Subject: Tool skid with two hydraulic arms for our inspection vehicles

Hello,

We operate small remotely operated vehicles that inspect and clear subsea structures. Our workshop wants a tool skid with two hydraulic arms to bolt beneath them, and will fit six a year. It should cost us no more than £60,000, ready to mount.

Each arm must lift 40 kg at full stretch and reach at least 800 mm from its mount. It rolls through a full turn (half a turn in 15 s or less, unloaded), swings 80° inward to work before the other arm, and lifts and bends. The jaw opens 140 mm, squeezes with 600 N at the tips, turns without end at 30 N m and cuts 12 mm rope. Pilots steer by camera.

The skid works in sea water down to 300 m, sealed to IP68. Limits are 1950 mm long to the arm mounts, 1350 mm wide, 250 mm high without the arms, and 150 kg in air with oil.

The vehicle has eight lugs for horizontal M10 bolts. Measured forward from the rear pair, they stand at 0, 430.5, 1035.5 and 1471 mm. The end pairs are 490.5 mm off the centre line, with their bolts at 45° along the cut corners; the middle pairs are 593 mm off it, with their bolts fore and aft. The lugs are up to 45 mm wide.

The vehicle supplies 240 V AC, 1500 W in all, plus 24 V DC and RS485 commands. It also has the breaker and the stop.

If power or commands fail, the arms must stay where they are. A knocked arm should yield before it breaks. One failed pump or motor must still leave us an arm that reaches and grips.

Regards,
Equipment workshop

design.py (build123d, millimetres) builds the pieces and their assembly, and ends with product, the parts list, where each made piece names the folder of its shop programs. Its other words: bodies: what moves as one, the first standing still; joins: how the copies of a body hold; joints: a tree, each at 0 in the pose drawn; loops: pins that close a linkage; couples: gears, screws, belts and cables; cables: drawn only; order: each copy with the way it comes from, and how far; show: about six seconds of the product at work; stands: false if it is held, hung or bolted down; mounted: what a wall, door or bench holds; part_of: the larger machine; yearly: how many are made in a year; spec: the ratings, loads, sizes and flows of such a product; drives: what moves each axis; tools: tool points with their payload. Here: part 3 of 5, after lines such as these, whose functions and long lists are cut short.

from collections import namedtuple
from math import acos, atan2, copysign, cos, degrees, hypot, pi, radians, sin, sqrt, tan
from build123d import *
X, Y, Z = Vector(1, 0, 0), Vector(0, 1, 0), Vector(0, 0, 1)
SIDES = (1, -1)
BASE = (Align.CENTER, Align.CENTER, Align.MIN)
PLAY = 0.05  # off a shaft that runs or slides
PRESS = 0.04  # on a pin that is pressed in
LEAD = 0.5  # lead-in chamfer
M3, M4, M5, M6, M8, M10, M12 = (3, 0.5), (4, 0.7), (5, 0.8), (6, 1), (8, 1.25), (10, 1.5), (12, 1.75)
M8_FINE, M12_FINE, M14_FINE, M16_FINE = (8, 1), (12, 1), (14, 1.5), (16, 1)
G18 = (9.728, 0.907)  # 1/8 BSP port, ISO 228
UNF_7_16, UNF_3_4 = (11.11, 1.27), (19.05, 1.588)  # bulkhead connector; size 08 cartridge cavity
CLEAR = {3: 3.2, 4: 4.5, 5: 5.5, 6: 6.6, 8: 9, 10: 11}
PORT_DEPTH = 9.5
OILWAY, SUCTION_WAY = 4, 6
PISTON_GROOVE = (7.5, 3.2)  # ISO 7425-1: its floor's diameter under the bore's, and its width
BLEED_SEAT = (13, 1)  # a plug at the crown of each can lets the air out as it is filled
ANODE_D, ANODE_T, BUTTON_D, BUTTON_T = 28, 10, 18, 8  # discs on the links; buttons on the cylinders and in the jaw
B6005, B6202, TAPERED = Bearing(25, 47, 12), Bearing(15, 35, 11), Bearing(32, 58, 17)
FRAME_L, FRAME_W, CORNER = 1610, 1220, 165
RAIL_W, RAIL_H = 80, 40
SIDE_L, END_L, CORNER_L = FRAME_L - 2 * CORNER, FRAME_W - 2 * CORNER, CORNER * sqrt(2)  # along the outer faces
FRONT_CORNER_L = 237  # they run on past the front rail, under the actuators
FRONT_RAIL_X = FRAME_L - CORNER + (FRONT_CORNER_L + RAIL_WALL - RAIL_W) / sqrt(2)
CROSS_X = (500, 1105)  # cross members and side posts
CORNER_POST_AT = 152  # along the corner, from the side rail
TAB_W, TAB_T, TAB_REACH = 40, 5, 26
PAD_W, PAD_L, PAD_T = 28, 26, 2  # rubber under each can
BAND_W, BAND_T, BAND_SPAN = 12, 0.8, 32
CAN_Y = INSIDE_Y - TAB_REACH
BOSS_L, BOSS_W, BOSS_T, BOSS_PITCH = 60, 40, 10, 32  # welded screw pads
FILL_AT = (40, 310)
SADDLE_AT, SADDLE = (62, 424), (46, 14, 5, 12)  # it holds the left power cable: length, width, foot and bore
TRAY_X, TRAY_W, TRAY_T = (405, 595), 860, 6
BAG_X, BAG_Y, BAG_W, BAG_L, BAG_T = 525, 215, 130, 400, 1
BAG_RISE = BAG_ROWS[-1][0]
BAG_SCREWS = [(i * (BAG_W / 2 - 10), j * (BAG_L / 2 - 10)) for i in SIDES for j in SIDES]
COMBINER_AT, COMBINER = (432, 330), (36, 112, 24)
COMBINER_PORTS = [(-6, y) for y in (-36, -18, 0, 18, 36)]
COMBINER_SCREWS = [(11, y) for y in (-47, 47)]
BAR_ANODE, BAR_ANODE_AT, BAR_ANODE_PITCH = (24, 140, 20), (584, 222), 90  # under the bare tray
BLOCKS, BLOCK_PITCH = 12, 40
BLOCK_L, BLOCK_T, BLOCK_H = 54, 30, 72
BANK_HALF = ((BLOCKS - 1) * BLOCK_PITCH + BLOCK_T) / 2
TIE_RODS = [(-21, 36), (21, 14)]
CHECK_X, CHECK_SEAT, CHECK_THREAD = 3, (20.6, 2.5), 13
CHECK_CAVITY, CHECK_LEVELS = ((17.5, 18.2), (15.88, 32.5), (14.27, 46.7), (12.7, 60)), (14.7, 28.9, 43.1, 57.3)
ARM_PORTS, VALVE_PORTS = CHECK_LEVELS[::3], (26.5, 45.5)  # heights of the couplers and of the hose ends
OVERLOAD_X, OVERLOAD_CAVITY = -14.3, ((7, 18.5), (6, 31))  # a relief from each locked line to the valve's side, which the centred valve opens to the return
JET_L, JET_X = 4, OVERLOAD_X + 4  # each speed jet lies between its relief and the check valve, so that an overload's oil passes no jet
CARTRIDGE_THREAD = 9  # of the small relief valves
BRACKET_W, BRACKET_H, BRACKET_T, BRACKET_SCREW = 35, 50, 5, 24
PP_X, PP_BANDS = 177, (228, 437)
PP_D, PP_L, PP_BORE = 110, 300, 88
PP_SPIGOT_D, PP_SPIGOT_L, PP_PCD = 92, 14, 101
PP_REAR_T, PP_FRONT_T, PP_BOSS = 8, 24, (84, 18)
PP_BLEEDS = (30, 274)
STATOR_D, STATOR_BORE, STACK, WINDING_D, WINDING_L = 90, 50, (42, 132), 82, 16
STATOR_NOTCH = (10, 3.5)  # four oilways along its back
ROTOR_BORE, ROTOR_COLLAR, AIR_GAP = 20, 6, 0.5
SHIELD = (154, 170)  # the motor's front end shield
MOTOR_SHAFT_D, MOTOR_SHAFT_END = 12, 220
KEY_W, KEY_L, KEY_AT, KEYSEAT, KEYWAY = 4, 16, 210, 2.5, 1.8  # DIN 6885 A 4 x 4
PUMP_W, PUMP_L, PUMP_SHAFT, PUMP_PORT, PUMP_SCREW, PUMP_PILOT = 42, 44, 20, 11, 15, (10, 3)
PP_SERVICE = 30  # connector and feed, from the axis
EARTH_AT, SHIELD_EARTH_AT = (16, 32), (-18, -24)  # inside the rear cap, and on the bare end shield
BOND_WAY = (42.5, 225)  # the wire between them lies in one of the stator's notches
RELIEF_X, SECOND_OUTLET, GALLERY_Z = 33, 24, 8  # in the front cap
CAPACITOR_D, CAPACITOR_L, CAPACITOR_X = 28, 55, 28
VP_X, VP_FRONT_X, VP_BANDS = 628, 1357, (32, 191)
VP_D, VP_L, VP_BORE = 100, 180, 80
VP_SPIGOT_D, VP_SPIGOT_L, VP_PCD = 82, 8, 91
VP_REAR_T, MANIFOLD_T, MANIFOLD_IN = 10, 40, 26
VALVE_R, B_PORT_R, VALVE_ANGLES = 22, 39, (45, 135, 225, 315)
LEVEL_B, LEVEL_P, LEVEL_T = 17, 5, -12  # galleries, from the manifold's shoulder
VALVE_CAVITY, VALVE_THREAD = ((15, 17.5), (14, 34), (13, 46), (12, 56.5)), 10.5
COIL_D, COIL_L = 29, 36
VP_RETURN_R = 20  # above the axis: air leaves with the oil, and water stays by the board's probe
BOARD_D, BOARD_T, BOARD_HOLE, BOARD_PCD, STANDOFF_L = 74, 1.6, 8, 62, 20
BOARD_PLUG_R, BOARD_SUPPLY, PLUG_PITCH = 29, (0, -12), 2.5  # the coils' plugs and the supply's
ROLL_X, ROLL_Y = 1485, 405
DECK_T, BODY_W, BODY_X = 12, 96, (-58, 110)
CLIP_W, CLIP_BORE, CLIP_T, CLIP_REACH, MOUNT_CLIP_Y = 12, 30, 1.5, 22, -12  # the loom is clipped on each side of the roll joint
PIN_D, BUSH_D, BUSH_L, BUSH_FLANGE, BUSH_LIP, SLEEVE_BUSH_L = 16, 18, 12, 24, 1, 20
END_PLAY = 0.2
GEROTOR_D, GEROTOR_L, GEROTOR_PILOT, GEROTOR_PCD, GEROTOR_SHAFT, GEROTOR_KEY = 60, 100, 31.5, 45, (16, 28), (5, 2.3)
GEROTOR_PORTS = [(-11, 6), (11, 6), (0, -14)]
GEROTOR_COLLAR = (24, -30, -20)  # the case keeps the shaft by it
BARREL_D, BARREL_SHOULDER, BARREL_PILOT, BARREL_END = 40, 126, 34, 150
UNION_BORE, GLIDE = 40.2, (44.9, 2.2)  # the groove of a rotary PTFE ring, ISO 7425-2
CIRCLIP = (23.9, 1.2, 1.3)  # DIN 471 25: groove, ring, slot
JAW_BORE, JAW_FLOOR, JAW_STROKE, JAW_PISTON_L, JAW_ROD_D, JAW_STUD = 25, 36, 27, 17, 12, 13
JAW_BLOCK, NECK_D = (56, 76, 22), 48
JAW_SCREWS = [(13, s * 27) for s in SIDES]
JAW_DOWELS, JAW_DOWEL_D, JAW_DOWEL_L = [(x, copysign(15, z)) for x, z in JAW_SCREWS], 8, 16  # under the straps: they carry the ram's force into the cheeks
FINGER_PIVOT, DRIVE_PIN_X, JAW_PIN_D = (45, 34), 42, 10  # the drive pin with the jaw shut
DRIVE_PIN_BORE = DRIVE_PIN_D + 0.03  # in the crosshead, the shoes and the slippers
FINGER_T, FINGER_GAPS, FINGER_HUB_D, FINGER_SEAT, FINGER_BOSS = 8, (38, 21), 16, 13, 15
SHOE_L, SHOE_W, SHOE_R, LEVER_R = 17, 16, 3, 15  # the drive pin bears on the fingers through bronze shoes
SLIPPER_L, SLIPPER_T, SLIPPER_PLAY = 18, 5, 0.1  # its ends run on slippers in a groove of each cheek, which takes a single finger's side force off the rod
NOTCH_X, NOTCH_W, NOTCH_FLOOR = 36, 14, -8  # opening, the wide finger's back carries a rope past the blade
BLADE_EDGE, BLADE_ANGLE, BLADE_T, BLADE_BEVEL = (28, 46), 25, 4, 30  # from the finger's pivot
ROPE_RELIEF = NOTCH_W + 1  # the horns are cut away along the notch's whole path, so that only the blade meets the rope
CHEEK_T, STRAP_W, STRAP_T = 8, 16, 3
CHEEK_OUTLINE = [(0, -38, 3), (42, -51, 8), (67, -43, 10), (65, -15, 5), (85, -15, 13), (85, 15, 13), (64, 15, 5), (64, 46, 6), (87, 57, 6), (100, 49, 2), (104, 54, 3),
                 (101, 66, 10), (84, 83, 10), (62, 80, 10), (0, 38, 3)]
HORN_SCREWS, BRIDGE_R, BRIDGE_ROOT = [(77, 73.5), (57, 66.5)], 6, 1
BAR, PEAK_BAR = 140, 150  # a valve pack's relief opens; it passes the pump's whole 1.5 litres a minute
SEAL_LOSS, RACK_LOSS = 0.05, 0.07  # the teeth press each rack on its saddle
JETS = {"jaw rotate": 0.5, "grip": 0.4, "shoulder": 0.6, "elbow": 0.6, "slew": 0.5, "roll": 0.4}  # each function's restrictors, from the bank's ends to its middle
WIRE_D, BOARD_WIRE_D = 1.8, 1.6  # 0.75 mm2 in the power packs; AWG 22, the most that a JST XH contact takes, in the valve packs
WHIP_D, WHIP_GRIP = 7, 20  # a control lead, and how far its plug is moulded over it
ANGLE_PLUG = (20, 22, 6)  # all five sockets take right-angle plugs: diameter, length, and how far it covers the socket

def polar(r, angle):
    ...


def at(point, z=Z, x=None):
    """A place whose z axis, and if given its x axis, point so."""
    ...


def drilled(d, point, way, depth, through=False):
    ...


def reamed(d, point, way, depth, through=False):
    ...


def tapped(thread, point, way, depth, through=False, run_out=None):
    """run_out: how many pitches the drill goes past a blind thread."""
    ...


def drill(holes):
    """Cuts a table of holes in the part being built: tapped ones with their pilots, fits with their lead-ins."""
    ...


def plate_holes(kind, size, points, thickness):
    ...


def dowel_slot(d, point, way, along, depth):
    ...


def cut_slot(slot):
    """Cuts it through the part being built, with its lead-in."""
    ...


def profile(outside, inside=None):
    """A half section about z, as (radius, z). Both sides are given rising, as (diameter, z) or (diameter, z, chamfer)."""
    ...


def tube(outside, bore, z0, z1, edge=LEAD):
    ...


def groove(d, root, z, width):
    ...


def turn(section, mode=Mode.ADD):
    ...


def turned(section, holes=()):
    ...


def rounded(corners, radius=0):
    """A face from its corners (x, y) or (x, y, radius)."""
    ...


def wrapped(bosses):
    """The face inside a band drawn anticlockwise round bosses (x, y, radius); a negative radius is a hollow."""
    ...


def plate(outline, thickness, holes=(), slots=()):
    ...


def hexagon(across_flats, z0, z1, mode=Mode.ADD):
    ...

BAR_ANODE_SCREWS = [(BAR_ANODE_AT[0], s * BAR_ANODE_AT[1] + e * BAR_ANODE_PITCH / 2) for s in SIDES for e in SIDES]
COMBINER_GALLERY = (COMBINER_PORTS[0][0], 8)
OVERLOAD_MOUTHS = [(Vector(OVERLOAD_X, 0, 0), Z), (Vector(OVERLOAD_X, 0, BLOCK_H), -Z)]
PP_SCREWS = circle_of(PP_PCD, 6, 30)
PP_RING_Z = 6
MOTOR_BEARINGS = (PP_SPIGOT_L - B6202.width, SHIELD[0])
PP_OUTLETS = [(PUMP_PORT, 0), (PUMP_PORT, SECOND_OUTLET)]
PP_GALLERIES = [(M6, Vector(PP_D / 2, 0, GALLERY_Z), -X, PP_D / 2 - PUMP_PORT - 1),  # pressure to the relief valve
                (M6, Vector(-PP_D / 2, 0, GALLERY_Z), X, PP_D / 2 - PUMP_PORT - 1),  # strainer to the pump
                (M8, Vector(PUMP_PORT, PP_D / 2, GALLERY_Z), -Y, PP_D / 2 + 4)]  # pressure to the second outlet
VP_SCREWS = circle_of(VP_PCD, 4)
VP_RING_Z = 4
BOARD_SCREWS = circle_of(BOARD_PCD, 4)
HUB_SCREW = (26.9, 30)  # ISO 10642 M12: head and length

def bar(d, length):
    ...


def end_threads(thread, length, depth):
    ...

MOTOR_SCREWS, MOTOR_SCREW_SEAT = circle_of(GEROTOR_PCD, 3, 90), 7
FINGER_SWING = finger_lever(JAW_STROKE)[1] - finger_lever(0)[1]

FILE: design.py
SHOE_HOLES, SLIPPER_HOLES = (plate_holes(reamed, DRIVE_PIN_BORE, [(0, 0)], thickness) for thickness in (FINGER_T, SLIPPER_T))


def make_shoe():
    return plate(RectangleRounded(SHOE_L, SHOE_W - PLAY, SHOE_R), FINGER_T, SHOE_HOLES)


def make_slipper():
    return plate(RectangleRounded(SLIPPER_L, SHOE_W - SLIPPER_PLAY, SHOE_R), SLIPPER_T, SLIPPER_HOLES)


def finger_hub(gap):
    """Both plates of a finger are pressed on it; it reaches from cheek to cheek."""
    end = JAW_BLOCK[0] / 2 - END_PLAY
    half = [(FINGER_SEAT + PRESS, -end, LEAD), (FINGER_SEAT + PRESS, -gap / 2), (FINGER_HUB_D, -gap / 2)]
    return profile(half + [(p[0], -p[1], *p[2:]) for p in half[::-1]], [(JAW_PIN_D, -end, 0.3), (JAW_PIN_D, end, 0.3)])


WIDE_HUB, NARROW_HUB = map(finger_hub, FINGER_GAPS)
JAW_W = JAW_BLOCK[0] + 2 * CHEEK_T
FINGER_PIN, FINGER_PIN_HOLES = bar(JAW_PIN_D - PLAY, JAW_W), end_threads(M6, JAW_W, 11)
FINGER_PIVOTS = [(FINGER_PIVOT[0], s * FINGER_PIVOT[1]) for s in SIDES]
CHEEK_HOLES = [*plate_holes(reamed, JAW_PIN_D, FINGER_PIVOTS, CHEEK_T), *plate_holes(reamed, JAW_DOWEL_D, JAW_DOWELS[:1], CHEEK_T), *plate_holes(drilled, CLEAR[6], JAW_SCREWS + HORN_SCREWS, CHEEK_T)]
CHEEK_SLOT = dowel_slot(JAW_DOWEL_D, (*JAW_DOWELS[1], CHEEK_T), -Z, Y, CHEEK_T)  # it lies across the ram's force
GUIDE_X, GUIDE_SPAN = DRIVE_PIN_X + JAW_STROKE / 2, JAW_STROKE + SLIPPER_L + 1
ROPE = Vector(NOTCH_X, NOTCH_FLOOR + NOTCH_W / 2)  # the middle of the thickest rope, from the finger's pivot
BLADE_Y = FINGER_GAPS[0] / 2 - END_PLAY  # its flat side shears past one plate of the wide finger
BLADE_ENDS, BRIDGE = [tuple(Vector(FINGER_PIVOT) + Vector(polar(r, BLADE_ANGLE)))[:2] for r in BLADE_EDGE], (BLADE_Y - JAW_BLOCK[0] / 2, BLADE_Y + JAW_BLOCK[0] / 2)
ROPE_BLADE_HOLES = [tapped(M6, (x, y, z), way, 14) for x, y in HORN_SCREWS for z, way in zip(BRIDGE, (Z, -Z))]


def make_wide_hub():
    return turned(WIDE_HUB)


def make_narrow_hub():
    return turned(NARROW_HUB)


def make_finger_pin():
    return turned(FINGER_PIN, FINGER_PIN_HOLES)


def make_rope_blade():
    """The blade stands on a bridge that joins the cheeks' horns."""
    bridge, width = wrapped([(x, y, BRIDGE_R) for x, y in HORN_SCREWS]), BLADE_T / tan(radians(BLADE_BEVEL))
    blade = wrapped([*((x, y, 0) for x, y in BLADE_ENDS), *((x, y, BRIDGE_R + 1.5 * BRIDGE_ROOT) for x, y in HORN_SCREWS)])
    with BuildPart() as part:
        extrude(blade, BLADE_T, dir=Z)
        extrude(Plane.XY.offset(BRIDGE[0]) * bridge, JAW_BLOCK[0], dir=Z)
        fillet([edge for face in part.faces().filter_by(Plane.XY) for wire in face.inner_wires() for edge in wire.edges()], BRIDGE_ROOT)
        with BuildSketch(Plane(BLADE_ENDS[0], polar(1, BLADE_ANGLE + 90), polar(1, BLADE_ANGLE))):
            Polygon((0, 0), (width, BLADE_T), (0, BLADE_T), align=None)
        extrude(amount=BLADE_EDGE[1], both=True, mode=Mode.SUBTRACT)
        drill(ROPE_BLADE_HOLES)
    return part.part

def make_cheek():
    """Its upper face, with the slipper's groove, lies toward the fingers."""
    rope_way = [Vector(FINGER_PIVOT) + ROPE.rotate(Axis.Z, FINGER_SWING * k / 2) for k in range(3)]
    with BuildPart() as cheek:
        with BuildSketch():
            add(rounded(CHEEK_OUTLINE))
            SlotArc(Edge.make_three_point_arc(*rope_way), ROPE_RELIEF, mode=Mode.SUBTRACT)
        extrude(amount=CHEEK_T)
        with BuildSketch(Plane.XY.offset(CHEEK_T)):
            with Locations((GUIDE_X, 0)):
                RectangleRounded(GUIDE_SPAN, SHOE_W, SHOE_R)
        extrude(amount=-SLIPPER_T, mode=Mode.SUBTRACT)
        drill(CHEEK_HOLES)
        cut_slot(CHEEK_SLOT)
    return cheek.part


def make_opposite_cheek():
    cheek = make_cheek()
    with BuildPart() as opposite:
        mirror(cheek, Plane.XZ)
    return opposite.part


def strap(screws):
    with BuildSketch() as outline:
        with Locations((screws[0][0], 0)):
            RectangleRounded(STRAP_W, 2 * screws[0][1] + STRAP_W, 4)
        with Locations(*screws):
            Circle(CLEAR[6] / 2, mode=Mode.SUBTRACT)
    return plate(outline.sketch, STRAP_T)


def make_block_strap():
    return strap(JAW_SCREWS)


def make_pivot_strap():
    return strap(FINGER_PIVOTS)


# ======================================================================== Bought parts
CAP_HEADS = {3: (5.5, 2.5), 4: (7, 3), 5: (8.5, 4), 6: (10, 5), 8: (13, 6)}  # ISO 4762: head and key
BUTTON_HEADS = {5: (9.5, 2.75, 3), 6: (10.5, 3.3, 4), 8: (14, 4.4, 5), 10: (17.5, 5.5, 6)}  # ISO 7380: head, height and key
WASHER, HEM_WASHER, TOOTHED_WASHER = (25, 6.4, 1.5), (10, 5.3, 1), (8, 4.3, 0.5)
PORT_STUD, HOSE_END_L, BARB_L, COUPLER_L = 8, 32, 25, 70
BANJO_STUD, BANJO_TAIL, ELBOW_TAIL, BAG_TAIL, FERRULE_D = 8, (32, 0, 7.5), (26, 0, 11), (28, 0, 10), 13
LIP_GRIP, PISTON_GRIP, TAG_L, TAG_T = 0.6, 1, 12, 0.8
TEE_ARM, TEE_WAYS = 26, (Z, X, -X)
RACEWAY = [(45, 0), (54, TAPERED.width)]  # of a tapered roller bearing
CONNECTOR_STUD, CONNECTOR_L, TIE_ROD_L, FILL_VALVE_L, FILL_VALVE_T = 12, 32, 500, 46, 18


def make_screw(d, length):
    head, key = CAP_HEADS[d]
    with BuildPart() as screw:
        turn(profile([(d, -length, d / 10), (d, 0), (head, 0), (head, d, d / 10)]))
        hexagon(key, 0.45 * d, d, Mode.SUBTRACT)
    return screw.part


def make_button_screw(d, length):
    head, height, key = BUTTON_HEADS[d]
    with BuildPart() as screw:
        turn(profile([(d, -length, 0.6), (d, 0), (head, 0), (head, 0.15 * height), (0.9 * head, 0.4 * height), (0.68 * head, 0.78 * height), (1.2 * key, height)]))
        hexagon(key, 0.4 * height, height, Mode.SUBTRACT)
    return screw.part


def make_hub_screw():
    head, length = HUB_SCREW
    with BuildPart() as screw:
        turn(profile([(M12[0], -length, 1), (M12[0], (M12[0] - head) / 2), (head, 0)]))
        hexagon(8, -4.3, 0, Mode.SUBTRACT)
    return screw.part


def make_set_screw(d, length):
    with BuildPart() as screw:
        turn(profile([(d, -length, 0.6), (d, 0)]))
        hexagon(d / 2, -0.39 * length, 0, Mode.SUBTRACT)
    return screw.part


DOG_SCREW_L = 8


def make_dog_screw(d, dog_d, dog_length, length):
    with BuildPart() as screw:
        turn(profile([(dog_d, -length, d / 20), (dog_d, dog_length - length), (d, dog_length - length, d / 10), (d, 0)]))
        hexagon(d / 2, -d / 3, 0, Mode.SUBTRACT)
    return screw.part


def make_lock_nut():
    with BuildPart() as nut:
        hexagon(10, 0, 5.2)
        turn(profile([(9.4, 5.2), (8, 7)]))
        Cylinder(M6[0] / 2, 7, align=BASE, mode=Mode.SUBTRACT)
    return nut.part


def make_tie_rod():
    return turned(tube(M6[0], 0, -TIE_ROD_L, 0))


def make_dowel(d, length):
    return turned(tube(d, 0, 0, length, d / 10))


def make_ring(outside, bore, length):
    return turned(profile([(outside, 0), (outside, length)], [(bore, 0), (bore, length)]))


def make_o_ring(bore, cord):
    with BuildPart() as ring:
        Torus((bore + cord) / 2, cord / 2)
    return ring.part


def make_lip_seal(bore, outside, width, spread=0):
    """The lips open to +z, and are drawn as free: into the shaft, and by spread into the groove's floor."""
    middle = (bore + outside) / 2
    return turned(profile([(outside, 0), (outside + spread, 0.8 * width), (outside, width), (middle + 1, width), (middle, width / 2)], [(bore + 0.4, 0), (bore - LIP_GRIP, 0.8 * width), (middle - 1, width)]))


def make_piston_seal(bore):
    """It is drawn as free, into the bore."""
    root, half = bore - PISTON_GROOVE[0], PISTON_GROOVE[1] / 2 - 0.1
    return turned(profile([(bore - LIP_GRIP, -half), (bore + PISTON_GRIP, 0), (bore - LIP_GRIP, half)], [(root, -half), (root, half)]))


def make_glide_ring():
    """A PTFE ring with the O-ring that presses it on the barrel, drawn as one."""
    half = GLIDE[1] / 2 - 0.1
    return turned(profile([(GLIDE[0], -half), (GLIDE[0], half)], [(UNION_BORE, -half), (BARREL_D - LIP_GRIP, 0), (UNION_BORE, half)]))


def make_bearing_cone():
    """With its rollers; its large end is at +z."""
    return turned(profile([(d - PLAY, z) for d, z in RACEWAY], [(TAPERED.bore, 0), (TAPERED.bore, TAPERED.width)]))


def make_bearing_cup():
    return turned(profile([(TAPERED.outside, 0), (TAPERED.outside, TAPERED.width)], RACEWAY))


def make_inner_ring(bearing):
    return make_ring(bearing.bore + 0.32 * (bearing.outside - bearing.bore), bearing.bore, bearing.width)


def make_outer_ring(bearing):
    return make_ring(bearing.outside, bearing.bore + 0.32 * (bearing.outside - bearing.bore) + 0.6, bearing.width)


def make_flanged_bush(bore=PIN_D, outside=BUSH_D, flange=BUSH_FLANGE, lip=BUSH_LIP):
    return turned(profile([(outside, lip - BUSH_L, 0.3), (outside, 0), (flange, 0), (flange, lip)], [(bore, lip - BUSH_L), (bore, lip, lip - LEAD)]))


def make_sleeve_bush(bore=PIN_D, outside=BUSH_D, length=SLEEVE_BUSH_L):
    return turned(tube(outside, bore, 0, length, 0.3))


def make_circlip():
    with BuildSketch() as outline:
        with Locations((0, 0.6)):
            Circle(CIRCLIP[0] / 2 + 2.4)
        Circle(CIRCLIP[0] / 2, mode=Mode.SUBTRACT)
        Rectangle(4.2, CIRCLIP[0], align=(Align.CENTER, Align.MAX), mode=Mode.SUBTRACT)
    return plate(outline.sketch, CIRCLIP[1])


def make_earth_tag():
    with BuildPart() as tag:
        extrude(wrapped([(0, 0, 4), (TAG_L - 2, 0, 2)]), TAG_T, dir=Z)
        with Locations(at((TAG_L - 5, 0, 2), X)):
            Cylinder(1.8, 5, align=BASE)
        drill(plate_holes(drilled, 4.3, [(0, 0)], TAG_T))
    return tag.part


def make_key(width=KEY_W, height=KEY_W, length=KEY_L):
    return plate(SlotOverall(length, width), height)


def make_bar_anode():
    width, length, thickness = BAR_ANODE
    return plate(RectangleRounded(width, length, 8), thickness, plate_holes(drilled, CLEAR[6], [(0, s * BAR_ANODE_PITCH / 2) for s in SIDES], thickness))


CLIP_EYE = Vector(0, CLIP_REACH, CLIP_BORE / 2 + CLIP_T)


def make_loom_clip():
    """A P-clip about its screw; the loom runs along x."""
    with BuildPart() as clip:
        with BuildSketch(Plane.YZ):
            with Locations((-CLIP_W / 2, 0)):
                Rectangle(CLIP_REACH + CLIP_W / 2, CLIP_T + 0.5, align=Align.MIN)
            with Locations((CLIP_EYE.Y, CLIP_EYE.Z)):
                Circle(CLIP_EYE.Z)
                Circle(CLIP_BORE / 2, mode=Mode.SUBTRACT)
        extrude(amount=CLIP_W / 2, both=True)
        drill(plate_holes(drilled, CLEAR[5], [(0, 0)], CLIP_T + 0.5))
    return clip.part


def make_cable_saddle():
    length, width, foot, bore = SADDLE
    with BuildPart() as saddle:
        with BuildSketch(Plane.XZ):
            Rectangle(length, foot, align=(Align.CENTER, Align.MIN))
            RectangleRounded(bore + 8, 2 * (bore + 4), bore / 2 + 3)
            RectangleRounded(bore, 2 * bore, bore / 2 - 1, mode=Mode.SUBTRACT)
            Rectangle(length, 2 * bore, align=(Align.CENTER, Align.MAX), mode=Mode.SUBTRACT)
        extrude(amount=width / 2, both=True)
        drill(plate_holes(drilled, CLEAR[6], [(s * BOSS_PITCH / 2, 0) for s in SIDES], foot))
    return saddle.part


def make_standoff():
    with BuildPart() as standoff:
        hexagon(5.5, 0, STANDOFF_L)
        turn(tube(M3[0], 0, -6, 1, 0.3))
        drill([drilled(M3[0], (0, 0, STANDOFF_L), -Z, 6)])
    return standoff.part


def fitting(thread, stud, across_flats, height, above, bore=0):
    """A stud pointing to -z, a hexagon, and what is turned above it."""
    with BuildPart() as part:
        turn(profile([(thread[0], -stud, LEAD), (thread[0], height), *above]))
        hexagon(across_flats, 0, height)
        if bore:
            drill([drilled(bore, (0, 0, -stud), Z, stud + above[-1][1])])
    return part.part


def make_hose_end():
    return fitting(G18, PORT_STUD, 14, 7, [(9, 7), (9, 10), (11.5, 10), (11.5, HOSE_END_L, 1)], 3)


def make_restrictor(jet):
    """A grub screw with a jet through it."""
    with BuildPart() as screw:
        add(make_set_screw(M4[0], JET_L))
        drill([drilled(jet, (0, 0, 0), -Z, JET_L, True)])
    return screw.part


def make_hose_barb():
    return fitting(G18, PORT_STUD, 14, 5, [(8, 5), (8, 7), (FERRULE_D, 7), (FERRULE_D, BARB_L, LEAD)], SUCTION_WAY)


def make_port_plug():
    return fitting(G18, PORT_STUD, 14, 5, [(8, 5)])


def make_cylinder_plug():
    with BuildPart() as plug:
        turn(profile([(M8_FINE[0], -BANJO_STUD, LEAD), (M8_FINE[0], 0), (12, 0), (12, 3, LEAD)]))
        hexagon(4, -0.5, 3, Mode.SUBTRACT)
    return plug.part


def make_quick_coupler():
    with BuildPart() as coupler:
        turn(profile([(G18[0], -PORT_STUD, LEAD), (G18[0], 7), (14, 7), (14, 16), (24, 16, 1), (24, 30), (22, 31), (22, 35), (24, 36), (24, 44, 1), (19, 44), (19, 56), (17, 56), (17, COUPLER_L)]))
        hexagon(17, 0, 8)
        hexagon(19, 56, COUPLER_L)
        drill([drilled(OILWAY, (0, 0, -PORT_STUD), Z, PORT_STUD + COUPLER_L), drilled(G18[0], (0, 0, COUPLER_L), -Z, PORT_DEPTH + 1)])
    return coupler.part


def elbow(below, tail, tail_d, bore):
    """A turned body with a tail toward +x."""
    with BuildPart() as part:
        turn(profile(below))
        with Locations(at((0, 0, tail[2]), X)):
            Cylinder(tail_d / 2, tail[0], align=BASE)
        drill([drilled(bore, tail, -X, tail[0]), drilled(bore - 0.5, (0, 0, below[0][1]), Z, tail[2] - below[0][1] + 1)])
    return part.part


def make_banjo():
    with BuildPart() as banjo:
        add(elbow([(M8_FINE[0], -BANJO_STUD, LEAD), (M8_FINE[0], 0), (14, 0), (14, 13)], BANJO_TAIL, 10, 3))
        hexagon(12, 13, 17)
    return banjo.part


def make_elbow_barb():
    return elbow([(G18[0], -PORT_STUD, LEAD), (G18[0], 0), (14, 0), (14, 20, 2)], ELBOW_TAIL, FERRULE_D, SUCTION_WAY)


def make_bag_port():
    return elbow([(26, 0), (26, 2), (14, 3), (14, 19, 2)], BAG_TAIL, FERRULE_D, SUCTION_WAY)


def make_hose_tee():
    with BuildPart() as tee:
        Box(14, 14, 14)
        for way in TEE_WAYS:
            with Locations(at((0, 0, 0), way)):
                Cylinder(5.75, TEE_ARM, align=BASE)
        drill([drilled(3, X * TEE_ARM, -X, 2 * TEE_ARM, True), drilled(2.5, Z * TEE_ARM, -Z, TEE_ARM)])
    return tee.part


def make_connector():
    return fitting(UNF_7_16, CONNECTOR_STUD, 19, 8, [(16, 8), (16, 12), (20, 12), (20, 26), (15.5, 26), (15.5, CONNECTOR_L, 1)])


def make_whip_plug():
    return turned(profile([(10, 0), (14, 14), (14, 34), (12, 34), (12, 46, 1)]), [drilled(WHIP_D, (0, 0, 0), Z, WHIP_GRIP)])


PLUG_TAIL = (24, 0, ANGLE_PLUG[1] - ANGLE_PLUG[2] - 7)


def make_angle_plug():
    d, length, cover = ANGLE_PLUG
    with BuildPart() as plug:
        turn(profile([(d, -cover), (d, length - cover, 2)], [(15, -cover), (15, 0), (0, 0), (0, length - cover)]))
        with Locations(at((0, 0, PLUG_TAIL[2]), X)):
            Cylinder(5.5, PLUG_TAIL[0], align=BASE)
    return plug.part


def make_fill_valve():
    with BuildPart() as valve:
        Box(FILL_VALVE_L, 24, FILL_VALVE_T, align=BASE)
        turn(profile([(9, FILL_VALVE_T), (9, 28), (13, 28), (13, 40, 2)]))
        drill([*plate_holes(drilled, CLEAR[6], [(s * BOSS_PITCH / 2, 0) for s in SIDES], FILL_VALVE_T), drilled(G18[0], (0, 12, FILL_VALVE_T / 2), -Y, PORT_DEPTH + 1)])
    return valve.part


def make_band_clamp(d):
    """It goes round the can and through both slots of its tab; the screw housing is on top."""
    top = -d / 2 - PAD_T
    loop = lambda t: wrapped([(-BAND_SPAN / 2, top - TAB_T, t), (BAND_SPAN / 2, top - TAB_T, t), (BAND_SPAN / 2 + BAND_T + 1, top, t - BAND_T - 1), (0, 0, d / 2 + t), (-BAND_SPAN / 2 - BAND_T - 1, top, t - BAND_T - 1)])
    outside, inside = loop(BAND_T), loop(0)
    with BuildPart() as band:
        extrude(outside, BAND_W / 2, both=True)
        extrude(inside, BAND_W, both=True, mode=Mode.SUBTRACT)
        with Locations(at((-10, d / 2 + 4.6, 0), X)):
            Cylinder(4.5, 22, align=BASE)
    return band.part


def spool(steps, start):
    """A cartridge's nose, from the end of its thread: a waist at each port, and a collar that seals in each land."""
    return [p for (_, step), (d, _), waist in zip(steps, steps[1:], [start, *(end + 7 for _, end in steps)])
            for p in ((d - 2, waist), (d - 2, step + 1), (d - PLAY, step + 1), (d - PLAY, step + 7))]


def make_check_cartridge():
    with BuildPart() as cartridge:
        turn(profile([(UNF_3_4[0], 0), (UNF_3_4[0], CHECK_THREAD - 2), *spool(CHECK_CAVITY, CHECK_THREAD - 2)]))
        hexagon(22, -6, 0)
    return cartridge.part


def make_overload_valve():
    with BuildPart() as valve:
        turn(profile([(M8_FINE[0], 0), (M8_FINE[0], CARTRIDGE_THREAD - 1.5), *spool(OVERLOAD_CAVITY, CARTRIDGE_THREAD - 1.5)]))
        hexagon(4, 0, 3, Mode.SUBTRACT)
    return valve.part


VALVE_L = 8 + 2 * COIL_L + 8


def make_solenoid_valve():
    """Its nose points to +z; the hexagon, two coils and their nut lie behind it."""
    with BuildPart() as valve:
        turn(profile([(18, -VALVE_L), (18, 8 - VALVE_L), (COIL_D, 8 - VALVE_L, 1), *groove(COIL_D, COIL_D - 4, -8 - COIL_L, 2), (COIL_D, -8, 1), (M16_FINE[0], -8), (M16_FINE[0], VALVE_THREAD - 1.5),
                      *spool(VALVE_CAVITY, VALVE_THREAD - 1.5)]))
        hexagon(19, -8, 0)
    return valve.part


def make_relief_valve(thread, across_flats, steps):
    with BuildPart() as valve:
        turn(profile([(12, -24, 1), (12, -8), (thread[0], -7), (thread[0], CARTRIDGE_THREAD - 1.5), *spool(steps, CARTRIDGE_THREAD - 1.5)]))
        hexagon(across_flats, -8, 0)
    return valve.part


def make_strainer():
    return fitting(G18, PORT_STUD, 14, 5, [(20, 5), (20, 38, 1)])


def make_capacitor():
    return turned(profile([(M8[0], -10, LEAD), (M8[0], 0), (CAPACITOR_D, 0, 1), (CAPACITOR_D, CAPACITOR_L, 1)]))


def make_stator():
    ends = (STACK[0] - WINDING_L, STACK[1] + WINDING_L)
    with BuildPart() as stator:
        turn(profile([(WINDING_D, ends[0], 3), (WINDING_D, STACK[0]), (STATOR_D, STACK[0]), (STATOR_D, STACK[1]), (WINDING_D, STACK[1]), (WINDING_D, ends[1], 3)],
                     [(STATOR_BORE + 4, ends[0], 2), (STATOR_BORE + 4, STACK[0]), (STATOR_BORE, STACK[0]), (STATOR_BORE, STACK[1]), (STATOR_BORE + 4, STACK[1]), (STATOR_BORE + 4, ends[1], 2)]))
        with BuildSketch(Plane.XY.offset(STACK[0])):
            with PolarLocations(STATOR_D / 2, 4, 45):
                Rectangle(2 * STATOR_NOTCH[1], STATOR_NOTCH[0])
        extrude(amount=STACK[1] - STACK[0], mode=Mode.SUBTRACT)
    return stator.part


def make_rotor():
    return turned(tube(STATOR_BORE - 2 * AIR_GAP, ROTOR_BORE, *STACK))


PUMP_SCREWS = [(0, s * PUMP_SCREW) for s in SIDES]


def make_pump_body():
    """Its ports lie in the face at z = 0, which is screwed to the cap."""
    with BuildPart() as body:
        with BuildSketch():
            RectangleRounded(PUMP_W, PUMP_W, 6)
        extrude(amount=-PUMP_L)
        turn(tube(PUMP_PILOT[0] - 0.02, 0, -1, PUMP_PILOT[1]))
        drill([*(drilled(CLEAR[5], (x, y, 0), -Z, PUMP_L) for x, y in PUMP_SCREWS), *(drilled(5, (s * PUMP_PORT, 0, 0), -Z, 12) for s in SIDES), drilled(MOTOR_SHAFT_D + 0.1, (0, 0, -PUMP_L), Z, 20)])
    return body.part


def keyed_shaft(d, z0, z1, key, proud, key_z0, key_z1):
    with BuildPart() as shaft:
        turn(tube(d - 0.02, 0, z0, z1))
        with Locations((0, 0, key_z0)):
            Box(d / 2 + proud - 0.3, key - 0.02, key_z1 - key_z0, align=(Align.MIN, Align.CENTER, Align.MIN))
    return shaft.part


def make_pump_shaft():
    return keyed_shaft(MOTOR_SHAFT_D, -PUMP_L - PUMP_SHAFT, 19.9 - PUMP_L, KEY_W, KEYWAY, 1 - PUMP_L - PUMP_SHAFT, -3 - PUMP_L)


GEROTOR_HOLES = [*(tapped(M6, (x, y, 0), -Z, 13) for x, y in MOTOR_SCREWS), *(tapped(G18, (x, y, -GEROTOR_L), Z, PORT_DEPTH) for x, y in GEROTOR_PORTS)]


def make_gerotor_case():
    d, rear, front = GEROTOR_COLLAR
    return turned(profile([(GEROTOR_D, -GEROTOR_L, 2), *groove(GEROTOR_D, GEROTOR_D - 2, -70, 1), (GEROTOR_D, 0, 1), (GEROTOR_PILOT - 0.02, 0), (GEROTOR_PILOT - 0.02, 3)],
                          [(0, -GEROTOR_L), (0, rear - PLAY), (d + 0.1, rear - PLAY), (d + 0.1, front + PLAY), (GEROTOR_SHAFT[0] + 0.1, front + PLAY), (GEROTOR_SHAFT[0] + 0.1, 3)]), GEROTOR_HOLES)


def make_gerotor_shaft():
    d, rear, front = GEROTOR_COLLAR
    with BuildPart() as shaft:
        add(keyed_shaft(GEROTOR_SHAFT[0], rear, GEROTOR_SHAFT[1], *GEROTOR_KEY, 8, GEROTOR_SHAFT[1] - 2))
        turn(tube(d, 0, rear, front))
    return shaft.part


# ======================================================================== Assembly: where each copy lies, what it moves with, and when it goes in
Copy = namedtuple("Copy", "name body place")
COPIES, JOINS, JOINTS, LOOPS, COUPLES, DRIVES, TOOLS, CABLES = {}, [], [], [], [], [], [], []
HERE = Location()


def point(place, local=(0, 0, 0)):
    return (place * Pos(Vector(local))).position


def heading(place, local):
    return point(place, local) - place.position


def listed(vector, digits=10):
    return [round(v, digits) for v in vector]


def join(a, b, how):
    JOINS.append([a.name, b.name, how])


class Unit:
    """What is built aside as one group, in coordinates of its own."""

    def __init__(self, name, body, place):
        self.name, self.body, self.place, self.steps = name, body, place, []

    def copy(self, piece, place, body=None):
        made = COPIES.setdefault(piece, [])
        made.append(Copy(f"{piece}-{len(made) + 1}", body or self.body, self.place * place))
        return made[-1]

    def step(self, copies, way, travel):
        self.steps.append({"put": [c.name for c in copies], **({"from": listed(way), "travel": travel} if self.steps else {})})

    def put(self, piece, *places, way=Z, travel=40, body=None, on=None, by="press"):
        """Copies that come in along way, in their own coordinates, and are joined to the copy on."""
        copies, ways = [self.copy(piece, place, body) for place in places or [HERE]], {}
        for c in copies:
            ways.setdefault(tuple(listed(heading(c.place, way), 6)), []).append(c)
            if on:
                join(c, on, by)
        for direction, together in ways.items():
            self.step(together, direction, travel)
        return copies if len(copies) > 1 else copies[0]

    def screws(self, size, points, z, way=Z, travel=None):
        """Screws at these points of the plane z, their heads toward way."""
        return self.put(size, *[at((x, y, z), way) for x, y in points], travel=travel or int(size.rpartition("x")[2]) + 5)

    def pair(self, pieces, bodies, place, way, travel):
        """The fixed and the moving part of a bought unit."""
        copies = [self.copy(piece, place, body) for piece, body in zip(pieces, bodies)]
        self.step(copies, heading(self.place, way), travel)
        return copies

    def bearing(self, number, place, way, housing, shaft, travel=40):
        rings = self.pair([f"Bearing {number} {ring} ring" for ring in ("outer", "inner")], (housing.body, shaft.body), place, way, travel)
        join(rings[1], shaft, "press")
        return rings

    def unit(self, name, place=HERE, body=None):
        return Unit(f"{self.name} {name}", body or self.body, self.place * place)

    def onward(self, place, body):
        """Further steps of this group, in other coordinates."""
        same = Unit(self.name, body, self.place * place)
        same.steps = self.steps
        return same

    def anodes(self, piece, screw, *seats):
        """Zinc on these seats, each under its screw."""
        self.put(piece, *seats, travel=15)
        self.put(screw, *[seat * Pos(0, 0, ANODE_T if piece == "Anode" else BUTTON_T) for seat in seats], travel=25)

    def fit(self, unit, way, travel):
        self.steps.append({"group": unit.name, "steps": unit.steps})
        self.steps.append({"put": ["@" + unit.name], **({"from": listed(heading(self.place, way)), "travel": travel} if len(self.steps) > 1 else {})})


def joint(name, kind, on, moves, place, axis, limits=None, **more):
    JOINTS.append({"name": name, "type": kind, "on": on, "moves": moves, "at": listed(point(place)), "axis": listed(heading(place, axis)),
                   **({"range": [round(v, 2) for v in limits]} if limits else {}), **more})


def area(d, rod=0):
    return pi * (d ** 2 - rod ** 2) / 4


def hydraulic(name, function, fixed, moving, swept, loss=SEAL_LOSS, rated=None):
    """swept: mm3 for each mm or degree. Running light, the function's two restrictors share the supply and so set its speed."""
    rated = rated or 0.1 * BAR * swept * (1 - loss)
    flow = 0.65 * area(JETS[function]) * 1000 * sqrt(BAR * 1e5 / 870)
    DRIVES.append({"joint": name, "by": [fixed.name, moving.name], "rated": round(rated), "peak": round(rated * PEAK_BAR / BAR), "speed": round(flow / swept),
                   "brake": True})


def facing(where, out):
    """Upright, with -y toward out."""
    return at(where, Z, Z.cross(out))


def side_of(y):
    """A plate drawn in its link's x and z, which lies from y toward -y."""
    return Location(Plane.XZ.offset(-y))


CAN_Z = lambda d: RAIL_H + PAD_T + d / 2
POWER_PACKS = {s: at((PP_X, s * CAN_Y, CAN_Z(PP_D)), X, Y) for s in SIDES}
VALVE_PACKS = {"left": at((VP_X, CAN_Y, CAN_Z(VP_D)), X, Y), "right": at((VP_X, -CAN_Y, CAN_Z(VP_D)), X, Y), "front": at((VP_FRONT_X, -CAN_Y, CAN_Z(VP_D)), -X, -Y)}
BANDS = [(PP_D, Vector(x, s * CAN_Y, CAN_Z(PP_D))) for s in SIDES for x in PP_BANDS] + [(VP_D, point(place, (0, 0, z))) for place in VALVE_PACKS.values() for z in VP_BANDS]
BANK = Pos(CROSS_X[1], 0, RAIL_H + BOSS_T)
FILL = at((*FILL_AT, RAIL_H), Z, X)
CABLE_SADDLE = at((*SADDLE_AT, RAIL_H), Z, X + Y)


def build_frame(skid):
    """TIG welded in a jig."""
    frame, mid, edge = skid.unit("frame"), RAIL_H / 2, FRAME_W / 2
    sides, corners, posts = {}, {}, []
    ends = {-1: frame.put("End rail", facing((RAIL_W / 2, 0, mid), -X))}
    for s in SIDES:
        out = (Y * s - X).normalized()
        face = Vector(CORNER / 2, s * (edge - CORNER / 2), mid)
        corners[-1, s] = frame.put("Corner rail", facing(face - out * RAIL_W / 2, out), travel=60, on=ends[-1], by="weld")
        sides[s] = frame.put("Side rail", facing((FRAME_L / 2, s * (edge - RAIL_W / 2), mid), Y * s), travel=60, on=corners[-1, s], by="weld")
        posts.append((facing(face + Z * mid - (X + Y * s).normalized() * (CORNER_POST_AT - CORNER_L / 2), out), corners[-1, s]))
        out, ahead = (Y * s + X).normalized(), (X - Y * s).normalized()
        start = Vector(FRAME_L - CORNER, s * edge, mid)
        corners[1, s] = frame.put("Front corner", at(start + ahead * FRONT_CORNER_L / 2 - out * RAIL_W / 2, Z * s, -ahead), way=Z * s, travel=60, on=sides[s], by="weld")
        frame.put("Rail cap", at(start + ahead * FRONT_CORNER_L - out * RAIL_W / 2, ahead, out), on=corners[1, s], by="weld")
        posts.append((facing(start + ahead * CORNER_POST_AT + Z * mid, out), corners[1, s]))
    ends[1] = frame.put("Front rail", facing((FRONT_RAIL_X - RAIL_W / 2, 0, mid), -X), travel=60, on=corners[1, 1], by="weld")
    join(ends[1], corners[1, -1], "weld")
    crosses = frame.put("Cross member", *[facing((x, 0, mid), X) for x in CROSS_X], travel=60, on=sides[1], by="weld")
    spine = frame.put("Spine", Pos(sum(CROSS_X) / 2, 0, mid), travel=60)
    for cross in crosses:
        join(cross, sides[-1], "weld")
        join(cross, spine, "weld")
    for _, centre in BANDS:
        s = copysign(1, centre.Y)
        frame.put("Can tab", facing((centre.X, centre.Y, RAIL_H - TAB_T), -Y * s), on=sides[s], by="weld")
    for s in SIDES:
        deck = frame.put("Actuator deck", at((ROLL_X, s * ROLL_Y, RAIL_H + DECK_T * (s < 0)), Z * s, X), way=Z * s, on=ends[1], by="weld")
        join(deck, corners[1, s], "weld")
        frame.put("Screw pad", Pos(CROSS_X[1], s * (BANK_HALF + BRACKET_SCREW), RAIL_H), on=crosses[1], by="weld")
        posts += [(facing((x, s * edge, RAIL_H), Y * s), sides[s]) for x in CROSS_X]
    frame.put("Screw pad", FILL, on=ends[-1], by="weld")
    frame.put("Screw pad", CABLE_SADDLE, on=corners[-1, 1], by="weld")
    frame.put("Bag tray", Pos(0, 0, RAIL_H), on=crosses[0], by="weld")
    for place, under in posts:
        frame.put("Post", place, on=under, by="weld")
    skid.fit(frame, Z, 0)
    for tab in COPIES["Can tab"]:
        skid.put("Can pad", skid.place.inverse() * tab.place * Pos(0, 0, TAB_T), on=tab, by="glue")
    skid.put("Bar anode", *[at((BAR_ANODE_AT[0], s * BAR_ANODE_AT[1], RAIL_H), -Z, X) for s in SIDES])
    skid.screws("Screw M6x35", BAR_ANODE_SCREWS, RAIL_H + TRAY_T)
    skid.put("Lock nut M6", *[at((x, y, RAIL_H - BAR_ANODE[2]), -Z) for x, y in BAR_ANODE_SCREWS], travel=15)


def lead(colour, place, *way, d=WIRE_D):
    """A wire through points of a unit."""
    cable(d, f"{colour} plastic", [("frame", point(place, p)) for p in way])


def course(points):
    """The direction at each point: that of the circle through it and its neighbours."""
    runs = [b - a for a, b in zip(points, points[1:])]
    return [way.normalized() for way in (runs[0], *(a / a.dot(a) + b / b.dot(b) for a, b in zip(runs, runs[1:])), runs[-1])]


def cable(d, finish, way, start=None, end=None):
    """A hose or lead through (body, point), from the tail of one fitting to that of another."""
    tails = [tail_of(fitting) if fitting else None for fitting in (start, end)]
    stations = [*([tails[0][:2]] if start else []), *way, *([tails[1][:2]] if end else [])]
    points = [p for _, p in stations]
    ways = course(points)
    ways = [tails[0][2] if start else ways[0], *ways[1:-1], -tails[1][2] if end else ways[-1]]
    CABLES.append({"d": d, "finish": finish, "through": [[body, listed(p, 1), listed(w, 4)] for (body, p), w in zip(stations, ways)]})


TAILS = {"Hose barb": ((0, 0, BARB_L), Z), "Banjo": (BANJO_TAIL, X), "Elbow barb": (ELBOW_TAIL, X), "Bag port": (BAG_TAIL, X), "Angle plug": (PLUG_TAIL, X)}


def tail_of(fitting):
    if not isinstance(fitting, Copy):
        return fitting
    where, way = TAILS.get(fitting.name.rpartition("-")[0], ((0, 0, HOSE_END_L), Z))
    return fitting.body, point(fitting.place, where), heading(fitting.place, way)


def earth(unit, where, z, ways):
    """Ring tags on a toothed washer, under a screw of their own; gives back where their wires end."""
    unit.put("Toothed washer", Pos(*where, z))
    tags = [unit.put("Earth tag", at((*where, z + TOOTHED_WASHER[2] + k * TAG_T), Z, way)) for k, way in enumerate(ways)]
    unit.screws("Screw M4x10", [where], z + TOOTHED_WASHER[2] + len(ways) * TAG_T)
    return [tuple(point(unit.place.inverse() * tag.place, (TAG_L, 0, 2))) for tag in tags]

def build_power_pack(skid, name, s):
    """The oil from the bag passes through the motor, and so cools it, on its way to the pump."""
    pack, spin = skid.unit(f"{name} power pack", POWER_PACKS[s]), f"{name} pump rotor"
    can = pack.put("Power tube")
    shield = pack.put("End shield", travel=160, on=can)
    shield_tag, = earth(pack, SHIELD_EARTH_AT, SHIELD[1], [X * 0.3 - Y])
    stator = pack.put("Motor stator", way=-Z, travel=160, on=can)
    rotor_unit = pack.unit("rotor", body=spin)
    shaft = rotor_unit.put("Motor shaft")
    rotor = rotor_unit.put("Motor rotor", way=-Z, travel=130, on=shaft)
    rotor_unit.bearing(6202, Pos(0, 0, MOTOR_BEARINGS[0]), -Z, can, shaft)
    rotor_unit.bearing(6202, Pos(0, 0, MOTOR_BEARINGS[1]), Z, shield, shaft, 80)
    rotor_unit.put("Key", at((MOTOR_SHAFT_D / 2 - KEYSEAT, 0, KEY_AT), X, Z), on=shaft)
    pack.fit(rotor_unit, -Z, 230)
    pack.put("Run capacitor", *[Pos(side * CAPACITOR_X, 0, SHIELD[1]) for side in SIDES], travel=150)
    pack.put("Pump coupling", travel=110, body=spin)
    rear = pack.unit("rear cap")
    rear.put("Motor cap")
    rear.put("O ring 88x2.5", Pos(0, 0, PP_RING_Z))
    rear.put("Power connector", at((PP_SERVICE, 0, -PP_BOSS[1]), -Z))
    inlet_tag, bond_tag = earth(rear, EARTH_AT, PP_SPIGOT_L, [-Y, -X])
    feed = rear.put("Elbow barb", at((-PP_SERVICE, 0, -PP_BOSS[1]), -Z, -X))
    pack.fit(rear, -Z, 40)
    pack.screws("Screw M5x20", PP_SCREWS, -PP_REAR_T, -Z)
    front = pack.unit("front cap", Pos(0, 0, PP_L))
    front.put("Pump cap")
    front.put("O ring 88x2.5", Pos(0, 0, -PP_RING_Z), way=-Z)
    for plug, mouth, way, _ in PP_GALLERIES:
        front.put(f"Plug M{plug[0]}x{plug[0]}", at(mouth + way * 2.5, -way), travel=15)
    front.pair(("Pump body", "Pump shaft"), ("frame", spin), Pos(0, 0, -PP_SPIGOT_L), -Z, 40)
    front.screws("Screw M5x55", PUMP_SCREWS, -PP_SPIGOT_L - PUMP_L, -Z)
    front.put("Strainer", at((-RELIEF_X, 0, -PP_SPIGOT_L), -Z))
    front.put("Relief valve", at((RELIEF_X, 0, PP_FRONT_T), -Z), way=-Z)
    outlets = [front.put("Port plug" if k and s > 0 else "Hose end", Pos(x, y, PP_FRONT_T)) for k, (x, y) in enumerate(PP_OUTLETS)]
    pack.fit(front, Z, 90)
    pack.screws("Screw M5x35", PP_SCREWS, PP_L + PP_FRONT_T)
    pack.put("Bleed plug", *[at((0, PP_D / 2 - BLEED_SEAT[1], z), Y) for z in PP_BLEEDS])
    skid.fit(pack, Z, 120)
    joint(f"{name} pump", "hinge", "frame", spin, pack.place, Z)
    DRIVES.append({"joint": f"{name} pump", "by": [stator.name, rotor.name], "rated": 1.8, "peak": 3.6, "speed": 2850 * 6})
    inlet, windings = CONNECTOR_STUD - PP_BOSS[1], (STACK[0] - WINDING_L, STACK[1] + WINDING_L)
    for colour, (x, y), r in (("brown", (PP_SERVICE, -2), 29.5), ("blue", (PP_SERVICE + 2, 0), 33)):  # half a turn of slack lets the cap come out
        lead(colour, pack.place, (x, y, inlet), (x, y, 14), *[(*polar(r, -angle), 20) for angle in (25, 65, 105, 145)], (*polar(r, -165), windings[0]))
    lead("green and yellow", pack.place, (PP_SERVICE - 1.5, 0.5, inlet), (PP_SERVICE - 1.5, 0.5, 9), (PP_SERVICE - 3, 4.5, 16), (20, 12, 16.5), inlet_tag)
    r, notch = BOND_WAY  # the end shield and the stator are shrunk on bare metal, so this wire earths them and the tube
    lead("green and yellow", pack.place, bond_tag, *[(*polar(radius, angle), z) for radius, angle, z in ((34, 105, 18), (40, 140, 18), (r, 175, 19), (r, 205, 22))],
         *[(*polar(r, notch), z) for z in (STACK[0] - 8, STACK[0], STACK[1], SHIELD[0], SHIELD[1] + 2)], (*polar(r - 1, notch + 7), SHIELD[1] + 10), (*polar(r, notch + 21), SHIELD[1] + 8), shield_tag)
    top = SHIELD[1] + CAPACITOR_L
    for side in SIDES:
        for colour, k in (("red", -1.5), ("black", 1.5)):
            lead(colour, pack.place, (k, side * 32, windings[1]), (k, side * 32, SHIELD[1] + 10), (k, side * 32, top - 10), (side * 8 + k, side * 32, top + 8), (side * 24 + k, side * 24, top + 14), (side * 29 + k, side * 10, top + 8), (side * 29 + k, side * 8, top))
    return feed, outlets, (can, can)


BOARD_Z = VP_SPIGOT_L + STANDOFF_L


def build_valve_pack(skid, name):
    """The can is full of oil: it is the valves' return gallery."""
    pack = skid.unit(f"{name} valve pack", VALVE_PACKS[name])
    can = pack.put("Valve tube")
    head = pack.unit("manifold", Pos(0, 0, VP_L))
    manifold = head.put("Manifold")
    head.put("O ring 78x2.5", Pos(0, 0, -VP_RING_Z), way=-Z)
    head.put("Plug M6x6", *[at((*polar(VP_D / 2 - 0.5, a), level), polar(1, a)) for a in VALVE_ANGLES for level in (LEVEL_B, LEVEL_P)], travel=15)
    head.put("Pack relief", Pos(0, 0, -MANIFOLD_IN), way=-Z)
    head.put("Solenoid valve", *[Pos(*polar(VALVE_R, a), -MANIFOLD_IN) for a in VALVE_ANGLES], way=-Z, travel=60)
    inlet = head.put("Hose end", Pos(0, 0, MANIFOLD_T))
    outlets = head.put("Hose end", *[Pos(*polar(r, a), MANIFOLD_T) * Rot(0, 0, a + 30) for a in VALVE_ANGLES for r in (VALVE_R, B_PORT_R)])
    pack.fit(head, Z, 130)
    pack.screws("Screw M4x50", VP_SCREWS, VP_L + MANIFOLD_T)
    rear = pack.unit("rear cap")
    rear.put("Valve cap")
    rear.put("O ring 78x2.5", Pos(0, 0, VP_RING_Z))
    socket = rear.put("Control connector", at((0, 0, -VP_REAR_T), -Z))
    back = rear.put("Elbow barb", at((0, VP_RETURN_R, -VP_REAR_T), -Z, X * (-1 if name == "left" else 1) - Y * 0.3))
    rear.put("Standoff", *[Pos(x, y, VP_SPIGOT_L) for x, y in BOARD_SCREWS])
    rear.put("Driver board", Pos(0, 0, BOARD_Z))
    rear.screws("Screw M3x6", BOARD_SCREWS, BOARD_Z + BOARD_T)
    pack.fit(rear, -Z, 50)
    pack.screws("Screw M4x20", VP_SCREWS, -VP_REAR_T, -Z)
    pack.put("Bleed plug", at((0, VP_D / 2 - BLEED_SEAT[1], VP_L / 2), Y))
    skid.fit(pack, Z, 120)
    top = BOARD_Z + BOARD_T
    for k, colour in enumerate(("white", "yellow", "black", "red")):  # RS485 A and B, 0 V, 24 V
        core, pin = polar(1.4, 135 + 90 * k), (BOARD_SUPPLY[0] + (k - 1.5) * PLUG_PITCH, BOARD_SUPPLY[1])
        lead(colour, pack.place, (*core, CONNECTOR_STUD - VP_REAR_T), (*core, top), (*core, top + 12), ((core[0] + pin[0]) / 2, (core[1] + pin[1]) / 2, top + 19), (*pin, top + 12), (*pin, top), d=BOARD_WIRE_D)
    for a in VALVE_ANGLES:
        for k, colour in ((-1, "black"), (0, "red"), (1, "grey")):  # coil A, 24 V, coil B; half a turn of slack lets the board come out to its plugs
            wire = lambda r, turned_by, z: Vector(polar(r, a + turned_by)) + Vector(polar(k * PLUG_PITCH, a + turned_by - 90)) + Z * z
            slack = [(*polar(VALVE_R + 11 + k * PLUG_PITCH, a + angle), top + 12 + angle / 10) for angle in (35, 70, 110, 145)]
            coil = VP_L - MANIFOLD_IN - VALVE_L + 8
            lead(colour, pack.place, wire(BOARD_PLUG_R, 0, top), wire(BOARD_PLUG_R, 0, top + 6), *slack, wire(VALVE_R + 12, 180, coil - 6), wire(VALVE_R + 12, 180, coil), d=BOARD_WIRE_D)
    return inlet, outlets, back, socket, (can, manifold)


def build_bank(skid):
    """Each block locks one function, and lets it give way to an overload. Couplers at its rear part the arm's hoses from the skid's."""
    bank, blocks = skid.unit("check bank", BANK), []
    bank.put("Bank bracket", at((0, -BANK_HALF, 0), Z, -X))
    for k in range(BLOCKS):
        block = bank.unit(f"block {k + 1}", Pos(0, k * BLOCK_PITCH + BLOCK_T / 2 - BANK_HALF, 0))
        block.put("Check block")
        jet = list(JETS.values())[min(k, BLOCKS - 1 - k)]
        block.put(f"Restrictor {jet}", *[at((JET_X, 0, z), -X, Y) for z in ARM_PORTS], travel=25)
        block.put("Overload valve", *[at(mouth, way) for mouth, way in OVERLOAD_MOUTHS], way=-Z)
        block.put("Check cartridge", Pos(CHECK_X, 0, 0), way=-Z, travel=70)
        block.put("Bleed plug", Pos(CHECK_X, 0, BLOCK_H))
        block.put("Quick coupler", *[at((-BLOCK_L / 2, 0, z), -X, Y) for z in ARM_PORTS])
        blocks.append((block.put("Hose end", *[at((-BLOCK_L / 2 - COUPLER_L, 0, z), -X, Y) for z in ARM_PORTS]), block.put("Hose end", *[at((BLOCK_L / 2, 0, z), X, Y) for z in VALVE_PORTS])))
        if k:
            bank.put("Block spacer", at((0, k * BLOCK_PITCH - BANK_HALF, 0), -Y, X), way=-Z)
        bank.fit(block, Y, 40)
    bank.put("Bank bracket", Pos(0, BANK_HALF, 0), way=Y)
    bank.put("Tie rod", *[at((x, TIE_ROD_L / 2, z), Y) for x, z in TIE_RODS], travel=TIE_ROD_L)
    bank.put("Lock nut M6", *[at((x, s * (BANK_HALF + BRACKET_T), z), Y * s) for s in SIDES for x, z in TIE_RODS])
    skid.fit(bank, Z, 80)
    skid.screws("Screw M6x14", [(CROSS_X[1] + i * BOSS_PITCH / 2, j * (BANK_HALF + BRACKET_SCREW)) for i in SIDES for j in SIDES], RAIL_H + BOSS_T + BRACKET_T)
    return blocks


def build_bag(skid, name, s):
    hem = RAIL_H + TRAY_T + BAG_RISE + BAG_T
    screws = [(BAG_X + x, s * BAG_Y + y) for x, y in BAG_SCREWS]
    skid.put("Bag spacer", *[Pos(x, y, RAIL_H + TRAY_T) for x, y in screws])
    bag = skid.unit(f"{name} bag", Pos(BAG_X, s * BAG_Y, hem))
    top = bag.put("Bag top", on=bag.put("Bag bottom", at((0, 0, 0), -Z, X)), by="weld")  # high-frequency weld round the hem
    mouth = bag.put("Bag port", at((0, 0, BAG_RISE + BAG_T), Z, Y * s), on=top, by="weld")
    skid.fit(bag, Z, 60)
    skid.put("Washer M5", *[Pos(x, y, hem + BAG_T) for x, y in screws])
    skid.screws("Screw M5x28", screws, hem + BAG_T + 1)
    combiner = skid.unit(f"{name} combiner", Pos(COMBINER_AT[0], s * COMBINER_AT[1], RAIL_H + TRAY_T))
    combiner.put("Combiner")
    tops = [combiner.put("Hose barb" if k > 1 else "Hose end", Pos(x, s * y, COMBINER[2])) for k, (x, y) in enumerate(COMBINER_PORTS)]
    ends = [combiner.put("Hose barb", at((COMBINER_GALLERY[0], e * s * COMBINER[1] / 2, COMBINER_GALLERY[1]), Y * e * s, Z)) for e in SIDES]
    skid.fit(combiner, Z, 60)
    skid.screws("Screw M5x30", [(COMBINER_AT[0] + x, s * COMBINER_AT[1] + y) for x, y in COMBINER_SCREWS], RAIL_H + TRAY_T + COMBINER[2])
    return mouth, tops, ends


def clip_loom(unit, place):
    clip = unit.put("Loom clip", place)
    unit.put("Button screw M5x12", place * Pos(0, 0, CLIP_T + 0.5))
    return clip
